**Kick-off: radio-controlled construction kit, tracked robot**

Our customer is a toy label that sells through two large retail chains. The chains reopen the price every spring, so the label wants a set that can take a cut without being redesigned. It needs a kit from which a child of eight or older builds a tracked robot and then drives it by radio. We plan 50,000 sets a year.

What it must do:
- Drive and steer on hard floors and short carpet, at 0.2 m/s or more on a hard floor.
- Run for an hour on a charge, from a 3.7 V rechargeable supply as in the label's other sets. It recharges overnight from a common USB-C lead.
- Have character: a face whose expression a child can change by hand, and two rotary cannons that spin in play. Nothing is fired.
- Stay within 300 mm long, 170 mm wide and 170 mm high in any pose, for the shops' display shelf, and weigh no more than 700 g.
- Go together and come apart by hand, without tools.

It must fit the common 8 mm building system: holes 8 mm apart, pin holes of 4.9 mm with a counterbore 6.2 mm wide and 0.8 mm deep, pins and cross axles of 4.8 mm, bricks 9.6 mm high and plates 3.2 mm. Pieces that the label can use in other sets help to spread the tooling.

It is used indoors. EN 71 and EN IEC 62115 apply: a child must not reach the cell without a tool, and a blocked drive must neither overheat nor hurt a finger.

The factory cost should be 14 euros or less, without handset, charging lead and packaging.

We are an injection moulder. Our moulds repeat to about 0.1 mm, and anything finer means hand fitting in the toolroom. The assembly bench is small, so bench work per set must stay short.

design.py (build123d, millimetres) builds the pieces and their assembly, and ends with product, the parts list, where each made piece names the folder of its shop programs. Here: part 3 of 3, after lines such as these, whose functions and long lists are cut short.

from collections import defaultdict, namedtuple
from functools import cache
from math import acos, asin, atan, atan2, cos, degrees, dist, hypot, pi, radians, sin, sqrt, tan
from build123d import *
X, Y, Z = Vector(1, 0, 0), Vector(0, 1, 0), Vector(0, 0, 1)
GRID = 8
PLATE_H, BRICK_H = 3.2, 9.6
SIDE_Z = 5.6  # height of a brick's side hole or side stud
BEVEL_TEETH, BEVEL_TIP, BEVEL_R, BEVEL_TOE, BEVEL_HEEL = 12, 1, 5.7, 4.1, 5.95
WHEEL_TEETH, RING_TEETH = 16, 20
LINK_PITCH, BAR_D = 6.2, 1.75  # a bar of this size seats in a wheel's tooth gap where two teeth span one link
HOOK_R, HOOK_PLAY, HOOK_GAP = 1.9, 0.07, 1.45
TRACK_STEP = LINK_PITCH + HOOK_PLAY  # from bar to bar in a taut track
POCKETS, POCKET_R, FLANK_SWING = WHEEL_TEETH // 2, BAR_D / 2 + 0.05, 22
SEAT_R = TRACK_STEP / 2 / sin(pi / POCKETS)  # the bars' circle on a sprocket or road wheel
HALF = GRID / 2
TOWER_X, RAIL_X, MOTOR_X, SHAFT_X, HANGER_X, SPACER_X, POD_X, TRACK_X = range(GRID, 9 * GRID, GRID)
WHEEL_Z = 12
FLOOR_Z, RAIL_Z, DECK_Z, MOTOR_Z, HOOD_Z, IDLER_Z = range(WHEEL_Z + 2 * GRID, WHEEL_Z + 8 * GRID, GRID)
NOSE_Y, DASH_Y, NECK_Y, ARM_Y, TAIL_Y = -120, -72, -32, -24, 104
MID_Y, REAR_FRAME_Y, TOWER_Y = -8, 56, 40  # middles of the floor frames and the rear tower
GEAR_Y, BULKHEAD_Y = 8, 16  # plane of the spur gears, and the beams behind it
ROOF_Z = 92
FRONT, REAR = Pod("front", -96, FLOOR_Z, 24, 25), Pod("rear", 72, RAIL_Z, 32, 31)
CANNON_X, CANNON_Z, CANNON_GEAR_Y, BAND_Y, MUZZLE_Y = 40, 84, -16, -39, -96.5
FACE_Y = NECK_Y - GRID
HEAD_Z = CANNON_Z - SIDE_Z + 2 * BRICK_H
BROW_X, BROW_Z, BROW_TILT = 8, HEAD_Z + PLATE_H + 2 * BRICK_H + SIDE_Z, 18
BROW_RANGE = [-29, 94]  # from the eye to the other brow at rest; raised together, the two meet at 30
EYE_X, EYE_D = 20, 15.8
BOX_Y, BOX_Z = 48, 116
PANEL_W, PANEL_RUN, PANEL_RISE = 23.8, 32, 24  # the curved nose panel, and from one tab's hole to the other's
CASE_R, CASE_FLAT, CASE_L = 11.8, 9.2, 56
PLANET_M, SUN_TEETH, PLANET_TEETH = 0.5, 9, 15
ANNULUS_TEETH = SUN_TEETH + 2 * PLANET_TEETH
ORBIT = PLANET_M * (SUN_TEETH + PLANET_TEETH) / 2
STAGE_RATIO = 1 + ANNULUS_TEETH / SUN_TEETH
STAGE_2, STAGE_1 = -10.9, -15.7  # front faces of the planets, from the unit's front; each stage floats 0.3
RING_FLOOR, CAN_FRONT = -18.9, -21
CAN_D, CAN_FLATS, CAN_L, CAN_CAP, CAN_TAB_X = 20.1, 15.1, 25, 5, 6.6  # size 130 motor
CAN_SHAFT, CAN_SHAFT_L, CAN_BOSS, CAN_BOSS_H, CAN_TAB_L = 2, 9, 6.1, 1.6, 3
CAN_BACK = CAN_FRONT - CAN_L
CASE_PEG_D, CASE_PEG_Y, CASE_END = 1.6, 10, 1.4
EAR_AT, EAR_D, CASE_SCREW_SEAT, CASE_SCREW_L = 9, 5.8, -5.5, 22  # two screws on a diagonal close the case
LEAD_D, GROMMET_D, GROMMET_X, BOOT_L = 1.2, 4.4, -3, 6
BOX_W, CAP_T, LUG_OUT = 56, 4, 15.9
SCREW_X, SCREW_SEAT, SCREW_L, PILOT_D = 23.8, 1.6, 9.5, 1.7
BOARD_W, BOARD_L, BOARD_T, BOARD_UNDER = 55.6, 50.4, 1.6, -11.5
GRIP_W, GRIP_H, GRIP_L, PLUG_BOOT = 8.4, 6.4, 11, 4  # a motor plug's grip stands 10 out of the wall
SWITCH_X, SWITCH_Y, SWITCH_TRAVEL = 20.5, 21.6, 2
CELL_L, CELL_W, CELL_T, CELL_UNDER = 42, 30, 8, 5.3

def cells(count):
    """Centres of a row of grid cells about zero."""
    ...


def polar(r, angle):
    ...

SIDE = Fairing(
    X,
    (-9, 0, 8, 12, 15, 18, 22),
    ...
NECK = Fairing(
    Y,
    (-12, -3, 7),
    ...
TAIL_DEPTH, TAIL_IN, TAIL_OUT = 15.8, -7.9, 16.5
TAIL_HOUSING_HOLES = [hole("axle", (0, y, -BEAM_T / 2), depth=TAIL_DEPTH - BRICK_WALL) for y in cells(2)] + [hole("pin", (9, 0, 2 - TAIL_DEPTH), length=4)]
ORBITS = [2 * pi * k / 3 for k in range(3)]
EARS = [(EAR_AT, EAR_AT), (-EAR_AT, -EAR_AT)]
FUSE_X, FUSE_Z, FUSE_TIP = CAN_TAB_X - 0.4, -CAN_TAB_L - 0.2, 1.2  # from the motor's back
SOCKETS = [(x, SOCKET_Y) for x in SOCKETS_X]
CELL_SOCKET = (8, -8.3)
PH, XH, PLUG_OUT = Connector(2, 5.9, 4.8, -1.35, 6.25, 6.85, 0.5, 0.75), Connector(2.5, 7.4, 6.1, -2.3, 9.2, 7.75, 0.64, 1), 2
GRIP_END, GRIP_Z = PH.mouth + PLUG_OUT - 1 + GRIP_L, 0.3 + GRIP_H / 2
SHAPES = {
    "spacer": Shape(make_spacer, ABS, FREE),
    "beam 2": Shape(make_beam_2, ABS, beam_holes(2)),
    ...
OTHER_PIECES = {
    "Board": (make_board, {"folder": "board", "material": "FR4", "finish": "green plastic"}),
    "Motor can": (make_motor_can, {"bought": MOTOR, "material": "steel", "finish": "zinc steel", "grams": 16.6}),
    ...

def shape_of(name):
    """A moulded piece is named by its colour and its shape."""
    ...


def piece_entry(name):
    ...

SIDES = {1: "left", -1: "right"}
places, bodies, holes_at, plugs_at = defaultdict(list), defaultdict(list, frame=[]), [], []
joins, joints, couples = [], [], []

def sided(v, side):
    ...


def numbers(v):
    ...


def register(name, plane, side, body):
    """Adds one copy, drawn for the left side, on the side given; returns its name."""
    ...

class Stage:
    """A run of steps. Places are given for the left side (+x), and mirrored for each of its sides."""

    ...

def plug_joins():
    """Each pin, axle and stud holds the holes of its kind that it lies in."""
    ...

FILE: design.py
def hinge(side, body, at, axis, on=None, **more):
    """A joint named after the body that it moves; the right one turns as the mirror image of the left."""
    name = f"{SIDES[side]} {body}"
    parent = f"{SIDES[side]} {on}" if on else "frame"
    joints.append({"name": name, "type": "hinge", "on": parent, "moves": name, "at": numbers(sided(at, side)), "axis": numbers(sided(axis, side) * side), **more})


def on_body(side, body, piece):
    return next(copy for copy in bodies[f"{SIDES[side]} {body}"] if piece in copy)


def mesh(side, follows, gear, drive, driving_gear, ratio, **more):
    between = [on_body(side, follows, gear), on_body(side, drive, driving_gear)]
    couples.append({"follows": f"{SIDES[side]} {follows}", "drive": f"{SIDES[side]} {drive}", "ratio": ratio, "between": between, **more})


def about_y(angle):
    return Vector(cos(radians(angle)), 0, sin(radians(angle)))


def about_x(angle):
    return Vector(0, cos(radians(angle)), sin(radians(angle)))


def meshed(centre, count, phase, other, other_count):
    """The angle, from +x toward +z, of a tooth gap of the other gear when this one has a gap at phase."""
    toward = degrees(atan2(other[1] - centre[1], other[0] - centre[0]))
    return toward + 180 - (0.5 - (toward - phase) * count / 360) * 360 / other_count


# The gear train, as (x, z) of each lengthwise shaft and its angle as drawn
MOTOR_AT, IDLER_AT, LAY_AT = (MOTOR_X, MOTOR_Z), (MOTOR_X, IDLER_Z), (MOTOR_X, CANNON_Z)
SHAFT_AT = {pod: (SHAFT_X, pod.z) for pod in (FRONT, REAR)}
SHAFT_ANGLE = {REAR: meshed(MOTOR_AT, WHEEL_TEETH, 0, SHAFT_AT[REAR], RING_TEETH)}
SHAFT_ANGLE[FRONT] = meshed(SHAFT_AT[REAR], 8, SHAFT_ANGLE[REAR], SHAFT_AT[FRONT], 8)
AXLE_ANGLE = {REAR: 180 / BEVEL_TEETH + SHAFT_ANGLE[REAR], FRONT: 180 / BEVEL_TEETH - SHAFT_ANGLE[FRONT]}
IDLER_ANGLE, LAY_ANGLE = 180 / WHEEL_TEETH, 45
SPLICE_Y = MID_Y - 5 * GRID  # the middle frame's first row of holes
DROP_Y = SPLICE_Y - GRID  # the two small gears between the shafts
YOKE_Y = DROP_Y - GRID  # the block that bears both shafts
JOINT_Y = REAR.y - HALF - 12 * GRID  # where the rear shaft's two axles meet


def build_floor(robot):
    """Three open frames. The front one is spliced on between a rail above and a tie below, so that the splice's pins work in shear."""
    gap = (DASH_Y + SPLICE_Y) / 2  # between the front and the middle frame
    robot.put("Grey frame 11", (0, MID_Y, FLOOR_Z), Z, Y)
    robot.pins("Black pin", [(RAIL_X, MID_Y + y, FLOOR_Z) for y in cells(11)[2::2]], Z)
    robot.put("Grey frame 11", (0, REAR_FRAME_Y, RAIL_Z), Z, Y)
    robot.put("Black beam 5", [(0, MID_Y + y, RAIL_Z) for y in (-GRID, GRID)], Z, X)
    robot.put("Black beam 9", (RAIL_X, ARM_Y - 4 * GRID, RAIL_Z), Z, Y)
    robot.pins("Black pin", (RAIL_X, FRONT.y + GRID, RAIL_Z), -Z)
    robot.pins("Navy long pin", (RAIL_X, DROP_Y, RAIL_Z), -Z)
    robot.put("Grey frame 7", (0, FRONT.y, FLOOR_Z), Z, Y, -Z)
    robot.put("Black beam 2", (RAIL_X, gap, FLOOR_Z), Z, Y, -Z, 18)
    robot.pins("Black pin", (RAIL_X, DASH_Y, FLOOR_Z), -Z)
    robot.pins("Navy long pin", [(RAIL_X, y, FLOOR_Z) for y in (YOKE_Y, SPLICE_Y)], -Z)  # they carry the gear guard too
    robot.put("Black beam 4", (RAIL_X, gap, FLOOR_Z - GRID), Z, Y, -Z, 18)
    robot.pins("Black pin", [(RAIL_X, y, RAIL_Z) for y in (DASH_Y, YOKE_Y)], Z)
    robot.pins("Navy long pin", (RAIL_X, FACE_Y, RAIL_Z), Z)
    robot.put("Black beam 7", (0, FACE_Y, DECK_Z), Z, X, Z, 18)
    robot.put("Blue beam 5", (0, FACE_Y, MOTOR_Z), Z, X)


def build_half_axles(robot):
    for pod in (FRONT, REAR):
        body, key = f"{pod.name} sprocket", about_x(AXLE_ANGLE[pod])
        robot.put("Black axle 8", (HALF + 4 * GRID, pod.y, pod.z), X, key, X, 66, body)
        robot.put("Yellow half bush", (RAIL_X - 1.5 * HALF, pod.y, pod.z), X, key, -X, 8, body)
        robot.put("Tan bevel gear" if pod is FRONT else "Black bevel gear", (SHAFT_X, pod.y, pod.z), X, key, X, 50, body)


def build_towers(robot):
    """A pair of upright frames, with the neck's wall in front and the bulkhead behind."""
    tower_front, tower_back = MID_Y - 2 * GRID, MID_Y + 2 * GRID
    robot.pins("Black pin", [(TOWER_X, MID_Y + y, RAIL_Z) for y in (-GRID, GRID)], Z)
    robot.put("Black frame 7", (TOWER_X, MID_Y, IDLER_Z), X, Z)
    robot.pins("Black pin", (TOWER_X, tower_front, HOOD_Z), X)
    robot.put("Black beam 3", (RAIL_X, tower_front + GRID, HOOD_Z), X, Y, X)  # it carries the yellow beam
    robot.pins("Red pin", (RAIL_X, tower_front + GRID, HOOD_Z), X)
    robot.put("Yellow beam 2", (MOTOR_X, tower_front + 1.5 * GRID, HOOD_Z), X, Y, X)
    robot.pins("Navy pin", [(TOWER_X, tower_front, z) for z in (IDLER_Z, CANNON_Z)], -Y)
    wall, z = Stage(), IDLER_Z - SIDE_Z
    for name, height in [("holed brick 1x6", BRICK_H), *[("plate 1x6", PLATE_H)] * 2, ("holed brick 1x6", BRICK_H), *[("plate 1x6", PLATE_H)] * 3]:
        wall.put(f"Black {name}" if z < CANNON_Z else f"Dark {name}", (0, NECK_Y, z), Z, X)
        z += height
    robot.fit("neck wall", wall, -Y)
    robot.pins("Black long pin", (RAIL_X, NECK_Y, CANNON_Z), Y, turned=True)
    robot.pins("Black pin", (RAIL_X, NECK_Y, IDLER_Z), Y)
    for y in (-HALF / 2, HALF / 2):
        robot.put("Dark arm", (RAIL_X, ARM_Y + y, CANNON_Z), -Y, X, Y)
    robot.pins("Black pin", [(TOWER_X, tower_back, z) for z in (MOTOR_Z, IDLER_Z, CANNON_Z)], Y)
    robot.put("Black beam 11", (0, BULKHEAD_Y, MOTOR_Z), Y, X, Y)
    idlers = Stage()
    idlers.put("Black beam 7", (0, BULKHEAD_Y, IDLER_Z), Y, X)
    idlers.pins("Grey smooth pin", (MOTOR_X, BULKHEAD_Y, IDLER_Z), -Y)
    idlers.put("Red road wheel", (MOTOR_X, GEAR_Y, IDLER_Z), -Y, about_y(IDLER_ANGLE), -Y, body="idler")
    robot.fit("idlers", idlers, Y)


def build_cannon_drives(robot):
    """Each cannon's axle with the gears behind its drum, and the lay shaft that turns it."""
    axis, lay = lambda y: Vector(CANNON_X, y, CANNON_Z), lambda y: (MOTOR_X, y, CANNON_Z)
    robot.put("Black axle 16", axis(BULKHEAD_Y + GRID - 8 * GRID), Y, X, -Y, 54, "cannon")
    robot.put("Tan cannon gear", axis(CANNON_GEAR_Y), Y, X, Y, 46, "cannon")
    robot.put("Grey axle 6", lay(ARM_Y - HALF + 3 * GRID), Y, about_y(LAY_ANGLE), Y, 10, "lay shaft")
    robot.put("Black gear 12", lay(CANNON_GEAR_Y), Y, about_y(LAY_ANGLE), Y, 42, "lay shaft")
    for side in SIDES:
        ring, centre = Stage(side), axis(CANNON_GEAR_Y + GRID)
        ring.put("Black gear 20", centre, Y, X, body="cannon")
        count = RING_TEETH // 2
        ring.chain("Black chain link", [centre + about_y(360 * k / count) * (TRACK_STEP / 2 / sin(pi / count)) for k in range(count)], -Y, "cannon")
        robot.fit("chain ring", ring, Y, 38)
    robot.put("Red bush", axis(GEAR_Y), Y, X, Y, 22, "cannon")
    robot.put("Black gear 16", lay(GEAR_Y), Y, about_y(LAY_ANGLE), Y, 18, "lay shaft")
    robot.put("Grey beam 13", (0, BULKHEAD_Y, CANNON_Z), Y, X, Y, 14)


def build_rear_tower(robot):
    tower, front = Stage(), TOWER_Y - 2 * GRID
    tower.put("Black beam 11", (0, BULKHEAD_Y, HOOD_Z), Y, X)
    tower.pins("Black pin", (TOWER_X, BULKHEAD_Y, HOOD_Z), Y)
    tower.put("Black frame 7", (TOWER_X, TOWER_Y, HOOD_Z), X, Z, Y)
    robot.steps += [{"group": "rear tower", "steps": tower.steps}, {"put": ["@rear tower"], "path": [[0, 14, 0], [0, 0, 66]]}]
    robot.pins("Navy long axle pin", [(RAIL_X, y, RAIL_Z) for y in (front, TOWER_Y + 2 * GRID)], X, turned=True)


def build_shafts(robot):
    """A rear and a front shaft on each side, geared together, slid sideways onto four stubs."""
    robot.put("Black eye end", (RAIL_X, YOKE_Y, DECK_Z), Z, X)
    robot.put("Red axle 2", (MOTOR_X + HALF, YOKE_Y, DECK_Z), X, Y, X)
    robot.pins("Navy axle pin", (RAIL_X, FRONT.y + 2 * GRID, FLOOR_Z), X, turned=True)
    rear, front = lambda y: (SHAFT_X, y, REAR.z), lambda y: (SHAFT_X, y, FRONT.z)
    rear_key, front_key = about_y(SHAFT_ANGLE[REAR]), about_y(SHAFT_ANGLE[FRONT])
    for side in SIDES:
        shafts = Stage(side)
        shafts.put("Black cross block 3", rear(YOKE_Y), Y, Z)
        shafts.put("Black axle 5", rear(JOINT_Y - 2.5 * GRID), Y, rear_key, Y, 10, "rear shaft")
        shafts.put("Black gear 8", rear(DROP_Y), Y, rear_key, Y, 34, "rear shaft")
        shafts.put("Black axle joiner", rear(JOINT_Y), Y, rear_key, Y, 10, "rear shaft")
        shafts.put("Black axle 12", rear(JOINT_Y + 6 * GRID), Y, rear_key, Y, 10, "rear shaft")
        shafts.put("Black gear 20", rear(GEAR_Y), Y, rear_key, Y, 66, "rear shaft")
        shafts.put("Black cross block 2", rear(BULKHEAD_Y), Y, -Z, Y, 58)
        for y in (TOWER_Y - 2 * GRID, TOWER_Y + 2 * GRID):
            shafts.put("Black eye end", rear(y), Y, -X, Y, 50)
        shafts.put("Black bevel gear", rear(REAR.y), Y, rear_key, Y, 10, "rear shaft")
        shafts.put("Black axle 5", front(FRONT.y + HALF + 2.5 * GRID), Y, front_key, -Y, 18, "front shaft")
        shafts.put("Black gear 8", front(DROP_Y), Y, front_key, Y, 10, "front shaft")
        shafts.put("Black bush", front(DASH_Y), Y, front_key, -Y, 26, "front shaft")
        shafts.put("Black eye end", front(FRONT.y + 2 * GRID), Y, -X, -Y, 18)
        shafts.put("Tan bevel gear", front(FRONT.y), -Y, front_key, -Y, 10, "front shaft")
        robot.fit("shafts", shafts, X, 50)


MOTOR_FACE = Vector(MOTOR_X, BULKHEAD_Y + HALF, MOTOR_Z)
CAN_AT, CAN_END = MOTOR_FACE - Y * CAN_FRONT, MOTOR_FACE - Y * CAN_BACK
GROMMET_AT = MOTOR_FACE + Y * CASE_L + X * GROMMET_X


def planet_at(front, k):
    return MOTOR_FACE - Y * front + about_y(120 * k) * ORBIT


def build_motors(robot):
    """Each unit comes closed: a motor with its fuse and lead, and two greased planetary stages, in a screwed case."""
    robot.pins("Black pin", [(MOTOR_X - GRID, BULKHEAD_Y, MOTOR_Z), (MOTOR_X + GRID, BULKHEAD_Y, MOTOR_Z), (MOTOR_X, BULKHEAD_Y, HOOD_Z)], Y)
    for side in SIDES:
        unit = Stage(side)
        unit.put("Dark motor ring", MOTOR_FACE, -Y, X)
        (can,) = unit.put("Motor can", CAN_AT, -Y, X, Y, 12)
        shaft = register("Motor shaft", Plane(CAN_AT, X, -Y), side, "rotor")
        unit.steps[-1]["put"].append(shaft)
        (washer,) = unit.put("Motor washer", CAN_END, -Y, X, Y, 4)
        (fuse,) = unit.put("Motor fuse", CAN_END, -Y, X, Y, 4)
        (shell,) = unit.put("Black motor shell", MOTOR_FACE, -Y, X, Y, 36)
        (grommet,) = unit.put("Grommet", GROMMET_AT, -Y, X, Y, 4)
        (pinion,) = unit.put("White pinion", MOTOR_FACE - Y * STAGE_1, -Y, X, -Y, 12, "rotor")
        for stage, front, carrier_name in ((1, STAGE_1, "first carrier"), (2, STAGE_2, "output carrier")):
            for k in range(3):
                angle = meshed((0, 0), SUN_TEETH, 0, polar(1, ORBITS[k]), PLANET_TEETH)
                unit.put("White planet", planet_at(front, k), -Y, about_y(angle), -Y, 12, f"planet {stage}.{k + 1}")
            unit.put(f"Orange {carrier_name}", MOTOR_FACE, -Y, X, -Y, 12, carrier_name)
        unit.put("Dark gear cover", MOTOR_FACE, -Y, X, -Y, 12)
        unit.put("Dark motor nose", MOTOR_FACE, -Y, X, -Y, 12)
        unit.put("Motor screw", [MOTOR_FACE + Vector(x, -CASE_SCREW_SEAT, side * z) for x, z in EARS], -Y, X, -Y, 30)
        joins.extend([[shaft, pinion, "press"], [grommet, shell, "snap"], [washer, can, "glue"], [fuse, can, "solder"]])
        robot.fit("motor", unit, Y, 10)
    robot.put("Grey axle 3", (MOTOR_X, BULKHEAD_Y, MOTOR_Z), Y, X, -Y, 18, "output carrier")
    robot.put("Black gear 16", (MOTOR_X, GEAR_Y, MOTOR_Z), Y, X, -Y, 10, "output carrier")


def wheel_centres(pod):
    """(y, z) of the sprocket and the two road wheels, in the order that the track passes them."""
    return [(pod.y, pod.z), (pod.y - pod.half_base, WHEEL_Z), (pod.y + pod.half_base, WHEEL_Z)]


def track_bars(pod):
    """(y, z) of each link's bar: seated on the three wheels, at the step within the hooks' play that closes the loop."""
    centres, gap = wheel_centres(pod), 360 / POCKETS
    start = radians(AXLE_ANGLE[pod] + gap * round((90 - AXLE_ANGLE[pod]) / gap))
    normals = [atan2(a[0] - b[0], b[1] - a[1]) % (2 * pi) for a, b in zip(centres, centres[1:] + centres[:1])]

    def solve(too_short, low, high):
        for _ in range(30):
            middle = (low + high) / 2
            low, high = (middle, high) if too_short(middle) else (low, middle)
        return low

    def point(s):
        angle = start
        for k in range(4):
            (y, z), (next_y, next_z) = centres[k % 3], centres[(k + 1) % 3]
            arc, span = SEAT_R * ((normals[k % 3] - angle) % (2 * pi)), dist((y, z), (next_y, next_z))
            if s <= arc + span:
                dy, dz = polar(SEAT_R, angle + min(s, arc) / SEAT_R)
                part = max(0, s - arc) / span
                return y + dy + (next_y - y) * part, z + dz + (next_z - z) * part
            s, angle = s - arc - span, normals[k % 3]

    def bars(step):
        runs = [0]
        for _ in range(pod.links):
            last = point(runs[-1])
            runs.append(solve(lambda s: dist(point(s), last) < step, runs[-1], runs[-1] + GRID))
        return [point(s) for s in runs]

    return bars(solve(lambda step: bars(step)[-1][0] > point(0)[0], LINK_PITCH - HOOK_PLAY, LINK_PITCH + 2 * HOOK_PLAY))[:-1]


def build_pod(robot, pod, block, block_rows, beam_name):
    """The yellow hanger and its cross beams, the beam under it with two road wheels, and the sprocket."""
    outward = 1 if pod is REAR else -1
    beam_y, axle_y = pod.y + outward * GRID, pod.y + HALF
    robot.put("Black cross beam", (0, beam_y, pod.z + GRID), Y, X, Y * outward, 22)
    if pod is REAR:
        robot.pins("Navy long pin", (RAIL_X, beam_y, pod.z), -Z, turned=True)
        robot.put("Black cross beam", (0, beam_y, pod.z - GRID), Y, X, -Z)
        robot.put("Yellow tee hanger", (HANGER_X, pod.y, pod.z), X, -Y, X, 34)
    else:  # short blocks hang from the upper beam, and leave the room under the bumper clear
        robot.pins("Navy long axle pin", (RAIL_X, beam_y, pod.z + GRID), Z, turned=True)
        robot.pins("Black long pin", (SHAFT_X, beam_y, pod.z + GRID), -Z)
        robot.put("Black spacer", (SHAFT_X, beam_y, pod.z), Z, X, -Z, 18)
        robot.put("Black cross block 2", (SHAFT_X, beam_y, pod.z - GRID), Z, X, -Z)
        robot.put("Yellow hanger", (HANGER_X, pod.y, pod.z), X, Z, X, 34)
    robot.put("Dark axle 4", (HANGER_X, axle_y, pod.z - GRID), Y, X, Y * outward, 34)
    for y in block_rows:
        robot.put(block, (HANGER_X, y, pod.z - 2 * GRID), X, Z, Y if y > pod.y else -Y, 18)
    robot.pins("Navy long pin", [(HANGER_X, y, WHEEL_Z) for y in block_rows], X)
    if pod is REAR:
        robot.pins("Black pin", [(HANGER_X, y, pod.z - 2 * GRID) for y in block_rows], X)
        robot.put("Black beam 5", (SPACER_X, pod.y, WHEEL_Z), X, Y, X, 18)
    for x in (-HALF / 2, HALF / 2):  # two triangles prop the pod on the hanger's sleeve, so that it doesn't splay and no weight is on the half axle
        robot.put("Grey triangle" if pod is FRONT else "Black triangle", (SPACER_X + x, pod.y, pod.z - 2 * GRID), X, Y, X, 26)
    robot.put(beam_name, (POD_X, pod.y, WHEEL_Z), X, Y, X)
    sprocket, key = f"{pod.name} sprocket", about_x(AXLE_ANGLE[pod])
    robot.put("Grey bush" if pod is FRONT else "Black bush", (POD_X, pod.y, pod.z), X, key, X, 18, sprocket)
    robot.put("Grey sprocket", (TRACK_X, pod.y, pod.z), X, key, X, 10, sprocket)
    bars = track_bars(pod)
    for k, (y, z) in enumerate(wheel_centres(pod)[1:], 1):
        robot.pins("Grey smooth pin", (POD_X, y, z), X)
        nearest = min(bars, key=lambda b: dist(b, (y + (y - pod.y) / pod.half_base * GRID, z)))
        robot.put("Red road wheel", (TRACK_X, y, z), X, Vector(0, nearest[0] - y, nearest[1] - z), X, body=f"{pod.name} road wheel {k}")


def build_tracks(robot):
    """The links close round the wheels, and turn each road wheel with its sprocket."""
    for pod in (FRONT, REAR):
        bars, (top, *wheels) = track_bars(pod), wheel_centres(pod)
        for side in SIDES:
            links = robot.only(side).chain("Grey track link", [Vector(TRACK_X, *b) for b in bars], X)
            hinge(side, f"{pod.name} sprocket", (TRACK_X, *top), X)
            for k, centre in enumerate(wheels, 1):
                wheel = f"{pod.name} road wheel {k}"
                hinge(side, wheel, (TRACK_X, *centre), X)
                for link_name, *ends in zip(links, bars, bars[1:] + bars[:1]):
                    if any(dist(end, c) < 10.5 for end in ends for c in (centre, top)):
                        mesh(side, wheel, "road wheel", f"{pod.name} sprocket", "sprocket", 1, belt=link_name)

def build_nose(robot):
    robot.pins("Dark stop pin", (SPACER_X, FRONT.y - 2 * GRID, WHEEL_Z), -X, turned=True)
    robot.pins("Red pin", (RAIL_X, NOSE_Y + GRID, FLOOR_Z), X)
    robot.put("Black beam 2", (MOTOR_X, NOSE_Y + HALF, FLOOR_Z), X, Y, X)
    reach, rise = dist((0, 0), (PANEL_RUN, PANEL_RISE)), DECK_Z - FLOOR_Z
    tilt, rear_y = degrees(asin(rise / reach) - atan2(PANEL_RISE, PANEL_RUN)), NOSE_Y + sqrt(reach**2 - rise**2)
    for side in SIDES:
        cover = Stage(side)
        cover.put("Blue nose panel", (SHAFT_X, NOSE_Y, FLOOR_Z), X, about_x(tilt))
        cover.pins("Black pin", (SHAFT_X, rear_y, DECK_Z), X)
        cover.put("Black cross block 2", (HANGER_X, rear_y, DECK_Z), X, -Z, X)
        robot.fit("nose cover", cover, Z, 26)
    robot.pins("Red stop pin", (SHAFT_X, NOSE_Y, FLOOR_Z), X, turned=True)
    robot.put("Tan stepped axle", (HANGER_X, FRONT.y + HALF, FRONT.z + GRID), Y, X, Y, 34)
    robot.put("Dark gear guard", (RAIL_X, DROP_Y, WHEEL_Z), Z, X, -Z, 34)  # it would bar the way of the axle before it
    robot.put("White beam 11", (0, DASH_Y, DECK_Z), Z, X)
    robot.pins("Navy long pin", [(x, DASH_Y, DECK_Z) for x in (MOTOR_X, SHAFT_X)], Z)
    robot.put("Dark beam 11", (0, DASH_Y, MOTOR_Z), Z, X, Z, 18)
    robot.pins("Navy axle pin", (TOWER_X, DASH_Y, MOTOR_Z), Z, turned=True)
    robot.pins("Navy pin", (RAIL_X, NOSE_Y, FLOOR_Z), Z)
    hood = Stage()
    hood.put("White nose panel", (0, NOSE_Y, RAIL_Z), X, Y)
    hood.put("Black axle 3", (0, NOSE_Y, RAIL_Z), X, Y, X, 18)
    hood.put("Dark eye end", (RAIL_X, NOSE_Y, RAIL_Z), Z, -X, X)
    hood.only(1).pins("Navy long pin", (0, NOSE_Y + PANEL_RUN, HOOD_Z), X, turned=True)
    hood.put("White cross block 3", (TOWER_X, DASH_Y - GRID, HOOD_Z), X, Y, X)
    robot.fit("hood", hood, Z)
    for side in SIDES:
        cheek = Stage(side)
        cheek.put("Black eye stub", (MOTOR_X, DASH_Y, HOOD_Z), Z, -Y)
        cheek.put("Blue cheek", (MOTOR_X, DASH_Y - GRID, HOOD_Z), -X, -Y, -Y)
        robot.fit("cheek", cheek, Z)
    robot.put("Black cross block 2", (SHAFT_X, DASH_Y, HOOD_Z), Z, X)
    robot.put("Black lamp holder", (HANGER_X, DASH_Y - HALF, HOOD_Z), -Y, X, -Y)
    robot.put("Amber lamp", (HANGER_X, DASH_Y - HALF - GRID + 0.1, HOOD_Z), -Y, X, -Y, 5)


def build_waist(robot):
    """What lies between the nose and the rear pods: the neck's panels, the forked pipes and the fairings."""
    collar, tie = Stage(), NECK.holes[2].at
    collar.put("Black axle 5", (0, FACE_Y + tie.X, CANNON_Z + tie.Y), X, Y)
    for x in (0, GRID):
        collar.put("Black bush", (x, FACE_Y + tie.X, CANNON_Z + tie.Y), X, Y, X, 26)
    collar.put("Blue neck panel", (RAIL_X, FACE_Y, CANNON_Z), X, Y, X)
    robot.fit("collar", collar, -Y, 14)
    robot.pins("Tan pin", (TOWER_X, ARM_Y, DECK_Z), X)
    robot.put("Black beam 4", (RAIL_X, ARM_Y + 1.5 * GRID, DECK_Z), X, Y, X)  # it carries the fork and the tan bush
    robot.pins("Black pin", [(RAIL_X, ARM_Y + k * GRID, DECK_Z) for k in (1, 2)], X)
    robot.put("Grey pipe fork", (SHAFT_X, ARM_Y, DECK_Z), X, Y, X)
    robot.pins("Tan axle pin", (RAIL_X, ARM_Y + 3 * GRID, DECK_Z), X, turned=True)
    robot.put("Tan bush", (MOTOR_X, ARM_Y + 3 * GRID, DECK_Z), X, Y, X)
    first, second = (GEAR_Y + h.at.X for h in SIDE.holes[:2])
    robot.put("Black axle 2", (SHAFT_X + HALF, first, FLOOR_Z), X, Y, X)
    robot.pins("Black pin", (RAIL_X, second, FLOOR_Z), X)
    robot.put("Black joiner", (MOTOR_X + HALF, second, FLOOR_Z), X, Y, X)
    robot.pins("Navy axle pin", (SHAFT_X, second, FLOOR_Z), X, turned=True)
    robot.put("White side panel", (HANGER_X, GEAR_Y, FLOOR_Z), X, Y, X)
    robot.pins("Black pin", [(HANGER_X, BULKHEAD_Y, z) for z in (MOTOR_Z, HOOD_Z)], Y)
    robot.put("Blue wing", (HANGER_X, BULKHEAD_Y + GRID, HOOD_Z), Z, X, Y)
    robot.put("Red axle 2", (SPACER_X, BULKHEAD_Y + HALF, CANNON_Z), Y, X, Y)
    robot.put("White shoulder", (SPACER_X, BULKHEAD_Y + GRID, CANNON_Z), X, Y, Y)


def build_tail(robot):
    robot.pins("Navy long pin", (TOWER_X, TAIL_Y - GRID, RAIL_Z), Y)
    robot.put("Black beam 3", (0, TAIL_Y, RAIL_Z), Y, X, Y, 18)
    rack, rows = Stage(), (HOOD_Z, IDLER_Z, CANNON_Z)
    rack.put("Black beam 9", (0, TAIL_Y, HOOD_Z), Y, X)
    rack.pins("Black pin", [(x, TAIL_Y, HOOD_Z) for x in (0, TOWER_X)], Y)
    rack.put("Black beam 7", (TOWER_X, TAIL_Y + GRID, HOOD_Z), Y, Z, Y)
    rack.put("Grey beam 9", (0, TAIL_Y + GRID, CANNON_Z), Y, Z, Y)
    rack.pins("Black pin", [(TOWER_X, TAIL_Y + GRID, z) for z in rows[1:]] + [(0, TAIL_Y + GRID, z) for z in (CANNON_Z, BOX_Z)], -Y)
    for name, z in zip(("Black beam 9", "Grey beam 9"), rows[1:]):
        rack.put(name, (0, TAIL_Y, z), Y, X, -Y)
    rack.pins("Navy axle pin", [(SHAFT_X, TAIL_Y, z) for z in rows], -Y, turned=True)
    back, middle = TAIL_Y - HALF, (HOOD_Z + CANNON_Z) / 2
    rack.put("Grey tail brick", [(SHAFT_X, back, z) for z in (HOOD_Z, CANNON_Z)], Y, X, -Y)
    rack.put("Black tail housing", (SHAFT_X, back, middle), Y, X, -Y, 18)
    rack.put("Orange lamp", (SHAFT_X + TAIL_HOUSING_HOLES[2].at.X, back - TAIL_DEPTH, middle), -Y, X, -Y, 5)
    rack.put("Grey eye end", (0, TAIL_Y, BOX_Z), Y, Z, -Y)
    rack.pins("Grey axle pin", (0, TAIL_Y, BOX_Z + GRID), Z)
    rack.put("Grey top lug", (0, TAIL_Y - GRID, BOX_Z + 2 * GRID), Z, X)
    robot.fit("tail", rack, Y, 32)
    upper = REAR.z + GRID
    robot.put("Dark axle 4", (HANGER_X, REAR.y + HALF, upper), Y, X, Y, 34)
    robot.put("Black bush", (HANGER_X, REAR.y - GRID, upper), Y, X, -Y)
    robot.put("Blue fin", (HANGER_X, REAR.y + 2 * GRID, upper), X, Y, Y)


def build_cannons(robot):
    """Drum, barrel carrier and three barrels slide freely onto the axle as one; it turns them, and a bush at each end keeps them."""
    axis = lambda y: Vector(CANNON_X, y, CANNON_Z)
    barrels, stays = (lambda y, first=first: [axis(y) + about_y(first + 120 * k) * GRID for k in range(3)] for first in (180, 0))
    drum_y, carrier_y = BAND_Y - 2 * GRID, BAND_Y - 4 * GRID
    robot.put("Grey half bush", axis(BAND_Y + 1.5 * HALF), Y, X, -Y, 78, "cannon")
    for side in SIDES:
        gun = Stage(side)
        gun.put("Blue drum", axis(drum_y), -Y, X, body="cannon")
        gun.pins("Red long pin", barrels(drum_y), Y, body="cannon")
        gun.put("Red drum band", axis(BAND_Y), -Y, X, Y, 10, "cannon")
        gun.pins("Navy long pin", stays(drum_y), -Y, body="cannon")
        gun.put("Black spacer", stays(drum_y - GRID), Y, X, -Y, 18, "cannon")
        for y in (HALF / 2, -HALF / 2):
            gun.put("Black pulley", axis(carrier_y + y), -Y, X, -Y, 10, "cannon")
        gun.pins("Black pin", barrels(carrier_y), -Y, body="cannon")
        gun.put("White barrel", barrels(carrier_y - GRID - HALF), -Y, Z, -Y, 10, "cannon")
        gun.put("Amber lamp", barrels(carrier_y - HALF - 2 * GRID + 0.1), -Y, X, -Y, 5, "cannon")
        robot.fit("cannon", gun, -Y, 72)
    for name, y in (("Black bush", -GRID), ("Orange half bush", -1.75 * GRID), ("Black bush", -2.5 * GRID)):
        robot.put(name, axis(carrier_y + y), Y, X, -Y, 32, "cannon")
    robot.put("Ruby muzzle", axis(MUZZLE_Y), -Y, X, -Y, 12, "cannon")


BOARD_AT = Vector(0, BOX_Y, BOX_Z + BOARD_UNDER)


def on_board(x, y, z=0):
    return BOARD_AT + Vector(x, y, BOARD_T + z)


def build_box(robot):
    """The power box, which comes closed, and the beams that it stands on."""
    rows = (BOX_Y - GRID, BOX_Y + GRID)
    robot.pins("Black pin", (TOWER_X, TOWER_Y, CANNON_Z), Z)
    roof = Stage()
    roof.put("Black cross beam", (0, rows[0], ROOF_Z), Z, X)
    roof.pins("Navy long axle pin", (HANGER_X, rows[0], ROOF_Z), Z)
    roof.put("Dark beam 5", (HANGER_X, BOX_Y, ROOF_Z + GRID), Z, Y, Z, 18)
    roof.pins("Navy long axle pin", (HANGER_X, rows[1], ROOF_Z + GRID), -Z, turned=True)
    roof.put("Black cross beam", (0, rows[1], ROOF_Z), Z, X, -Z)
    roof.pins("Navy axle pin", (SHAFT_X, rows[0], ROOF_Z), -Y, turned=True)
    roof.put("Black eye end", (SHAFT_X, rows[0] - 2 * GRID, ROOF_Z), X, Y, -Y)
    robot.fit("roof", roof, Z)

    circuit = Stage(1)
    (board,) = circuit.put("Board", BOARD_AT, Z, X)
    sockets = circuit.put("Socket", [on_board(*s) for s in SOCKETS], Z, X, Z, 5) + circuit.put("Cell socket", on_board(*CELL_SOCKET), Z, -Y, Z, 5)
    (switch,) = circuit.put("Switch body", on_board(SWITCH_X, SWITCH_Y), Z, -X, Z, 5)
    lever = register("Switch lever", Plane(on_board(SWITCH_X, SWITCH_Y), -X, Z), 1, "switch")
    circuit.steps[-1]["put"].append(lever)
    box = Stage()
    (body,) = box.put("Grey box body", (0, BOX_Y, BOX_Z), X, Y)
    pack = Stage(1)
    cell_and_pad = pack.put("Cell", (0, BOX_Y, BOX_Z + CELL_UNDER), Z, X) + pack.put("Cell pad", (0, BOX_Y, BOX_Z + CELL_UNDER + CELL_T), Z, X)
    box.fit("cell", pack, X, BOX_W)
    box.fit("circuit", circuit, X, BOX_W + 2)
    plugs = box.only(1).put("Cell plug", on_board(*CELL_SOCKET), Z, -Y, X, 8)
    joins.extend([cap, body, "snap"] for cap in box.put("Grey box cap", (BOX_W / 2, BOX_Y, BOX_Z), X, Y, X, 10))
    box.put("Screw", (BOX_W / 2 + SCREW_SEAT, BOX_Y - SCREW_X, BOX_Z), X, Y, X)
    robot.fit("power box", box, Z)
    plugs = robot.only(1).put("Plug", [on_board(*s) for s in SOCKETS], Z, X, Y, 8) + plugs
    joins.extend([[board, part, "solder"] for part in (*sockets, switch)] + [[*cell_and_pad, "glue"]])
    joins.extend([*pair, "press"] for pair in zip(sockets, plugs))  # a plug holds by its contacts and a friction lock, and pulls out by hand
    joints.append({"name": "switch", "type": "slide", "on": "frame", "moves": "left switch", "at": numbers(on_board(SWITCH_X, SWITCH_Y)), "axis": [-1, 0, 0], "range": [0, SWITCH_TRAVEL]})


def build_head(robot):
    """Three courses of bricks on a plate: a dark face and back in a white rim, and a dark band between."""
    head = Stage()
    back, middle = FACE_Y + 3 * GRID, FACE_Y + 1.5 * GRID
    first, second, third, top = (HEAD_Z + PLATE_H + BRICK_H * k for k in range(4))
    edge, corner = 3.5 * GRID, 4.5 * GRID
    lay = lambda name, spots, x_axis=X: head.put(name, spots, Z, x_axis, Z, 4)
    lay("White plate 4x6", (0, middle, HEAD_Z))
    lay("Dark brick 1x2", [(0, y, first) for y in (FACE_Y, back)])
    lay("Dark brick 1x3", [(2.5 * GRID, y, first) for y in (FACE_Y, back)])
    lay("Dark brick 2x4", (0, middle, first))
    head.put("White chin", [(4 * GRID, y, HEAD_Z) for y in (FACE_Y, back)], Z, X, -Z, 4)
    lay("Dark brick 1x4", [(0, FACE_Y, second), (2 * GRID, back, second)])
    lay("Dark stud brick", (EYE_X, FACE_Y, second), -Y)
    lay("Dark brick 1x1", (edge, FACE_Y, second))
    lay("Dark brick 2x4", (2 * GRID, middle, second))
    for y in cells(2):
        head.put("Dark stud brick", (edge, middle + y, first), Z, X, -Z, 16)
    lay("Dark holed brick 1x2", (BROW_X, FACE_Y, third))
    lay("Dark brick 1x2", [(3 * GRID, FACE_Y, third), (0, back, third)])
    lay("Dark brick 1x3", (2.5 * GRID, back, third))
    lay("Dark brick 2x4", (2 * GRID, middle, third))
    lay("White plate 1x8", [(0, y, top) for y in (FACE_Y, back)])
    lay("White tile 1x8", [(0, y, top + PLATE_H) for y in (FACE_Y, back)])
    for y in cells(2):
        lay("Black tile 1x8", (0, middle + y, top))
    for k, name in enumerate(("Dark plate 2x3", "Dark tile 2x3")):
        head.put(name, (4 * GRID + PLATE_H * k, middle, first + SIDE_Z + GRID), X, Z, X, 4)
    for k, name in enumerate(("White brick 1x1", "White brick 1x1", "White round top")):
        lay(name, [(corner, y, first + PLATE_H + BRICK_H * k) for y in (FACE_Y, back)])
    head.put("Aqua eye", (EYE_X, FACE_Y - HALF, second + SIDE_Z), -Y, X, -Y, 4)
    pivots = head.pins("Black pin", (BROW_X, FACE_Y, BROW_Z), -Y)
    pivot, along, up = Vector(BROW_X, FACE_Y - GRID, BROW_Z), about_y(BROW_TILT), about_y(BROW_TILT + 90)
    plates = head.put("Dark brow plate", pivot, up, along, -Y, 10, "brow")
    head.put("Yellow tile 1x4", pivot + along * (1.5 * GRID) + up * HALF, up, along, up, 4, "brow")
    robot.fit("head", head, Z, 4)
    for side, pair in zip(SIDES, zip(pivots, plates)):
        hinge(side, "brow", pivot, -Y, range=BROW_RANGE, holds_by=list(pair))


def gear_train(side):
    """From the rear sprocket back to the motor, forward to the front sprocket, and up to the cannon."""
    for body, (x, z) in (("rear shaft", SHAFT_AT[REAR]), ("front shaft", SHAFT_AT[FRONT]), ("idler", IDLER_AT), ("lay shaft", LAY_AT), ("cannon", (CANNON_X, CANNON_Z))):
        hinge(side, body, (x, GEAR_Y if body != "front shaft" else DROP_Y, z), -Y)
    for body in ("output carrier", "first carrier", "rotor"):
        hinge(side, body, CAN_AT, -Y)
    mesh(side, "rear shaft", "bevel", "rear sprocket", "bevel", 1)
    mesh(side, "front shaft", "gear 8", "rear shaft", "gear 8", -1)
    mesh(side, "front sprocket", "bevel", "front shaft", "bevel", -1)
    mesh(side, "output carrier", "gear 16", "rear shaft", "gear 20", -RING_TEETH / WHEEL_TEETH)
    mesh(side, "idler", "road wheel", "output carrier", "gear 16", -1)
    mesh(side, "lay shaft", "gear 16", "idler", "road wheel", -1)
    mesh(side, "cannon", "cannon gear", "lay shaft", "gear 12", -12 / RING_TEETH)
    for stage, front, carrier_name, sun, sun_piece in ((2, STAGE_2, "output carrier", "first carrier", "carrier"), (1, STAGE_1, "first carrier", "rotor", "pinion")):
        for k in range(3):
            planet = f"planet {stage}.{k + 1}"
            hinge(side, planet, planet_at(front, k), -Y, carrier_name)
            ring = f"Dark motor ring-{1 if side > 0 else 2}"
            couples.append({"follows": f"{SIDES[side]} {planet}", "drive": f"{SIDES[side]} {carrier_name}", "ratio": -ANNULUS_TEETH / PLANET_TEETH, "between": [on_body(side, planet, "planet"), ring], "planet": True})
        between = [on_body(side, sun, sun_piece), on_body(side, f"planet {stage}.1", "planet")]
        couples.append({"follows": f"{SIDES[side]} {sun}", "drive": f"{SIDES[side]} {carrier_name}", "ratio": STAGE_RATIO, "between": between, "planet": True})


def build_robot():
    """The owner's steps, from the floor frames to the head."""
    robot = Stage()
    for stage in (build_floor, build_towers, build_cannon_drives, build_rear_tower, build_half_axles, build_shafts, build_motors):
        stage(robot)
    build_pod(robot, FRONT, "Black cross block 2", (FRONT.y + GRID, FRONT.y + 2 * GRID), "Black beam 7")
    build_pod(robot, REAR, "Black cross block 3", (REAR.y - GRID, REAR.y + 2 * GRID), "Black beam 9")
    for stage in (build_nose, build_tracks, build_tail, build_waist, build_cannons, build_box, build_head):
        stage(robot)
    for side in SIDES:
        gear_train(side)
    joins.extend(plug_joins())
    return robot.steps


@cache
def solid(make):
    return make()


def copies(name):
    make = OTHER_PIECES[name][0] if name in OTHER_PIECES else SHAPES[shape_of(name)].make
    return [place * solid(make) for place in places[name]]


def lead(*points):
    """One core of a lead: (place, direction) after (place, direction)."""
    return [["frame", numbers(at), numbers(way)] for at, way in points]


def leads():
    """Each motor's two cores are bonded side by side from its grommet to its plug."""
    cables = []
    for side, (x, y) in zip(SIDES, reversed(SOCKETS)):
        ends = CAN_END + Vector(FUSE_TIP, 0.9 - FUSE_Z, 0), CAN_END + Vector(-CAN_TAB_X - 0.4, CAN_TAB_L + LEAD_D / 2, 0)
        for pole, finish, end in zip((1, -1), ("red rubber", "black rubber"), ends):
            core = X * (pole * LEAD_D / 2)
            inside = [(end, -pole * X), (GROMMET_AT + core - Y * (CASE_END + 1.2), Y), (GROMMET_AT + core + Y * BOOT_L, Y)]
            entry = on_board(x, y + GRIP_END + PLUG_BOOT, GRIP_Z)
            riser = Vector(entry.X, entry.Y + 6, 0)
            # The two units are alike, with red on the plug's pin 1. The right one lies turned over, so its lead takes half a twist.
            twist = [(riser + core.rotate(Axis.Z, 90) + Z * CANNON_Z, Z)] if side < 0 else []
            outside = [(riser + core * side + Z * IDLER_Z, Z), *twist, (riser + core + Z * (entry.Z - 6), Z), (entry + core, -Y)]
            cables.append({"d": LEAD_D, "finish": finish, "through": lead(*[(sided(at, side), sided(way, side)) for at, way in inside], *outside)})
    for pole, finish in ((1, "red rubber"), (-1, "black rubber")):
        entry = on_board(CELL_SOCKET[0] + XH.mouth + PLUG_OUT, CELL_SOCKET[1] - pole * XH.pitch / 2, XH.height / 2)
        tab = Vector(CELL_L / 2, entry.Y, BOX_Z + CELL_UNDER + CELL_T / 2)
        cables.append({"d": LEAD_D, "finish": finish, "through": lead((tab, X), (Vector(CELL_L / 2 + 5, tab.Y, BOX_Z), -Z), (entry, -X))})
    return cables


if __name__ == "__main__":
    order = build_robot()
    assembly = Compound(children=[
        *copies("Grey frame 11"),  # Grey frame 11
        *copies("Black pin"),  # Black pin
        *copies("Navy long pin"),  # Navy long pin
        *copies("Black beam 5"),  # Black beam 5
        *copies("Black beam 9"),  # Black beam 9
        *copies("Grey frame 7"),  # Grey frame 7
        *copies("Blue beam 5"),  # Blue beam 5
        *copies("Black frame 7"),  # Black frame 7
        *copies("Black eye end"),  # Black eye end
        *copies("Navy pin"),  # Navy pin
        *copies("Tan pin"),  # Tan pin
        *copies("Black beam 4"),  # Black beam 4
        *copies("Yellow beam 2"),  # Yellow beam 2
        *copies("Black holed brick 1x6"),  # Black holed brick 1x6
        *copies("Black plate 1x6"),  # Black plate 1x6
        *copies("Dark plate 1x6"),  # Dark plate 1x6
        *copies("Black long pin"),  # Black long pin
        *copies("Dark arm"),  # Dark arm
        *copies("Black beam 11"),  # Black beam 11
        *copies("Black beam 7"),  # Black beam 7
        *copies("Grey smooth pin"),  # Grey smooth pin
        *copies("Red road wheel"),  # Red road wheel
        *copies("Black axle 16"),  # Black axle 16
        *copies("Tan cannon gear"),  # Tan cannon gear
        *copies("Grey axle 6"),  # Grey axle 6
        *copies("Black gear 12"),  # Black gear 12
        *copies("Black gear 20"),  # Black gear 20
        *copies("Black chain link"),  # Black chain link
        *copies("Red bush"),  # Red bush
        *copies("Black gear 16"),  # Black gear 16
        *copies("Grey beam 13"),  # Grey beam 13
        *copies("Navy long axle pin"),  # Navy long axle pin
        *copies("Black axle 8"),  # Black axle 8
        *copies("Yellow half bush"),  # Yellow half bush
        *copies("Tan bevel gear"),  # Tan bevel gear
        *copies("Black bevel gear"),  # Black bevel gear
        *copies("Red axle 2"),  # Red axle 2
        *copies("Navy axle pin"),  # Navy axle pin
        *copies("Black cross block 3"),  # Black cross block 3
        *copies("Black gear 8"),  # Black gear 8
        *copies("Black axle joiner"),  # Black axle joiner
        *copies("Black axle 12"),  # Black axle 12
        *copies("Black bush"),  # Black bush
        *copies("Dark motor ring"),  # Dark motor ring
        *copies("Motor can"),  # Motor can
        *copies("Motor shaft"),  # Motor shaft
        *copies("Motor washer"),  # Motor washer
        *copies("Motor fuse"),  # Motor fuse
        *copies("Black motor shell"),  # Black motor shell
        *copies("Grommet"),  # Grommet
        *copies("White pinion"),  # White pinion
        *copies("White planet"),  # White planet
        *copies("Orange first carrier"),  # Orange first carrier
        *copies("Orange output carrier"),  # Orange output carrier
        *copies("Dark gear cover"),  # Dark gear cover
        *copies("Dark motor nose"),  # Dark motor nose
        *copies("Motor screw"),  # Motor screw
        *copies("Grey axle 3"),  # Grey axle 3
        *copies("Black cross beam"),  # Black cross beam
        *copies("Yellow hanger"),  # Yellow hanger
        *copies("Yellow tee hanger"),  # Yellow tee hanger
        *copies("Dark axle 4"),  # Dark axle 4
        *copies("Black cross block 2"),  # Black cross block 2
        *copies("Grey triangle"),  # Grey triangle
        *copies("Grey bush"),  # Grey bush
        *copies("Grey sprocket"),  # Grey sprocket
        *copies("Black triangle"),  # Black triangle
        *copies("Dark stop pin"),  # Dark stop pin
        *copies("Red pin"),  # Red pin
        *copies("Black beam 2"),  # Black beam 2
        *copies("Blue nose panel"),  # Blue nose panel
        *copies("Red stop pin"),  # Red stop pin
        *copies("Tan stepped axle"),  # Tan stepped axle
        *copies("Dark gear guard"),  # Dark gear guard
        *copies("White beam 11"),  # White beam 11
        *copies("Dark beam 11"),  # Dark beam 11
        *copies("White nose panel"),  # White nose panel
        *copies("Black axle 3"),  # Black axle 3
        *copies("Dark eye end"),  # Dark eye end
        *copies("White cross block 3"),  # White cross block 3
        *copies("Black eye stub"),  # Black eye stub
        *copies("Blue cheek"),  # Blue cheek
        *copies("Blue cheek right"),  # Blue cheek right
        *copies("Black lamp holder"),  # Black lamp holder
        *copies("Amber lamp"),  # Amber lamp
        *copies("Grey track link"),  # Grey track link
        *copies("Black beam 3"),  # Black beam 3
        *copies("Grey beam 9"),  # Grey beam 9
        *copies("Grey tail brick"),  # Grey tail brick
        *copies("Black tail housing"),  # Black tail housing
        *copies("Orange lamp"),  # Orange lamp
        *copies("Grey eye end"),  # Grey eye end
        *copies("Grey axle pin"),  # Grey axle pin
        *copies("Grey top lug"),  # Grey top lug
        *copies("Blue fin"),  # Blue fin
        *copies("Blue fin right"),  # Blue fin right
        *copies("Black axle 5"),  # Black axle 5
        *copies("Blue neck panel"),  # Blue neck panel
        *copies("Blue neck panel right"),  # Blue neck panel right
        *copies("Grey pipe fork"),  # Grey pipe fork
        *copies("Tan axle pin"),  # Tan axle pin
        *copies("Tan bush"),  # Tan bush
        *copies("Black axle 2"),  # Black axle 2
        *copies("Black joiner"),  # Black joiner
        *copies("White side panel"),  # White side panel
        *copies("White side panel right"),  # White side panel right
        *copies("Blue wing"),  # Blue wing
        *copies("Blue wing right"),  # Blue wing right
        *copies("White shoulder"),  # White shoulder
        *copies("White shoulder right"),  # White shoulder right
        *copies("Grey half bush"),  # Grey half bush
        *copies("Blue drum"),  # Blue drum
        *copies("Red long pin"),  # Red long pin
        *copies("Red drum band"),  # Red drum band
        *copies("Black spacer"),  # Black spacer
        *copies("Black pulley"),  # Black pulley
        *copies("White barrel"),  # White barrel
        *copies("Orange half bush"),  # Orange half bush
        *copies("Ruby muzzle"),  # Ruby muzzle
        *copies("Dark beam 5"),  # Dark beam 5
        *copies("Board"),  # Board
        *copies("Socket"),  # Socket
        *copies("Cell socket"),  # Cell socket
        *copies("Switch body"),  # Switch body
        *copies("Switch lever"),  # Switch lever
        *copies("Cell plug"),  # Cell plug
        *copies("Grey box body"),  # Grey box body
        *copies("Cell"),  # Cell
        *copies("Cell pad"),  # Cell pad
        *copies("Grey box cap"),  # Grey box cap
        *copies("Screw"),  # Screw
        *copies("Plug"),  # Plug
        *copies("White plate 4x6"),  # White plate 4x6
        *copies("Dark brick 1x2"),  # Dark brick 1x2
        *copies("Dark brick 1x3"),  # Dark brick 1x3
        *copies("Dark brick 2x4"),  # Dark brick 2x4
        *copies("White chin"),  # White chin
        *copies("Dark brick 1x4"),  # Dark brick 1x4
        *copies("Dark stud brick"),  # Dark stud brick
        *copies("Dark brick 1x1"),  # Dark brick 1x1
        *copies("Dark holed brick 1x2"),  # Dark holed brick 1x2
        *copies("White plate 1x8"),  # White plate 1x8
        *copies("White tile 1x8"),  # White tile 1x8
        *copies("Black tile 1x8"),  # Black tile 1x8
        *copies("Dark plate 2x3"),  # Dark plate 2x3
        *copies("Dark tile 2x3"),  # Dark tile 2x3
        *copies("White brick 1x1"),  # White brick 1x1
        *copies("White round top"),  # White round top
        *copies("Aqua eye"),  # Aqua eye
        *copies("Dark brow plate"),  # Dark brow plate
        *copies("Yellow tile 1x4"),  # Yellow tile 1x4
    ])

    corner_wheels = [f"{side} {wheel}" for wheel in ("rear road wheel 2", "front road wheel 1") for side in SIDES.values()]
    product = {
        "name": "Tracked building-block robot",
        "yearly": 50000,
        "pieces": {name: piece_entry(name) for name in places},
        "bodies": dict(bodies),
        "joins": joins,
        "joints": joints,
        "couples": couples,
        "stops": [
            {"joint": f"{SIDES[side]} brow", "at": at, "between": pair}
            for k, side in enumerate(SIDES, 1)
            for at, pair in zip(BROW_RANGE, ([f"Dark brow plate-{k}", f"Aqua eye-{k}"], [f"Yellow tile 1x4-{k}", f"Yellow tile 1x4-{3 - k}"]))
        ],
        # The motor gives 0.0007 N m at 0.5 A and 0.0024 at the controller's limit of 1.3 A, through 35.6 to 1 at about 60%. A side takes
        # about 0.005 N m to run straight, at 0.22 m/s, and 0.012 to turn on a hard floor.
        "drives": [{"joint": f"{SIDES[side]} rear sprocket", "by": [f"Motor can-{k}", f"Motor shaft-{k}"], "rated": 0.015, "peak": 0.05, "speed": 1600} for k, side in enumerate(SIDES, 1)],
        # Cell rail, 3.7 V, 1 A at rated load and 2.7 A at most: from the cell through a 3 A plug, a resettable fuse that holds 2 A, and
        # a transistor that the switch turns off, with all behind it. It feeds two interlocked bridges of 4 A transistors, which reach the
        # left and the right motor by two cores, a 2 A plug and a resettable fuse in the motor's case. The controller reads a shunt under
        # each bridge, holds it to 1.3 A by pulse width, and stops a side that draws over 0.9 A for a second.
        # Radio rail, 3.3 V and 0.02 A: from the cell rail through a regulator. With both motors at their limit and the cell at 3.4 V, where
        # the controller stops, the rails sag to 2.75 and 2.7 V; the transistors' gates need 2.5 V, and the radio, an nRF52832, 1.7 V.
        # USB, 5 V and 0.3 A, feeds the charger, which lights the lamp, and holds the switch's transistor off, so that nothing runs on the lead.
        # The handset is a product of its own.
        "cables": leads(),
        "rolls": {"along": [0, -1, 0], "wheels": [[wheel, bodies[wheel][0]] for wheel in corner_wheels], "driven_by": corner_wheels[0]},
        "order": order,
        "show": [
            {"move": {"switch": SWITCH_TRAVEL}, "seconds": 0.3},
            {"move": {"left rear sprocket": 900, "right rear sprocket": 900}, "seconds": 2},
            {"move": {"left brow": -27, "right brow": -27}, "seconds": 0.7},
            {"move": {"left brow": 24, "right brow": 24}, "seconds": 0.9},
            {"move": {"left rear sprocket": 0, "right rear sprocket": 0, "left brow": 0, "right brow": 0}, "seconds": 2},
            {"move": {"switch": 0}, "seconds": 0.3},
        ],
        "spec": {"size": [262, 148, 141], "grams": 560, "volts": 3.7, "run_hours": 1},
    }
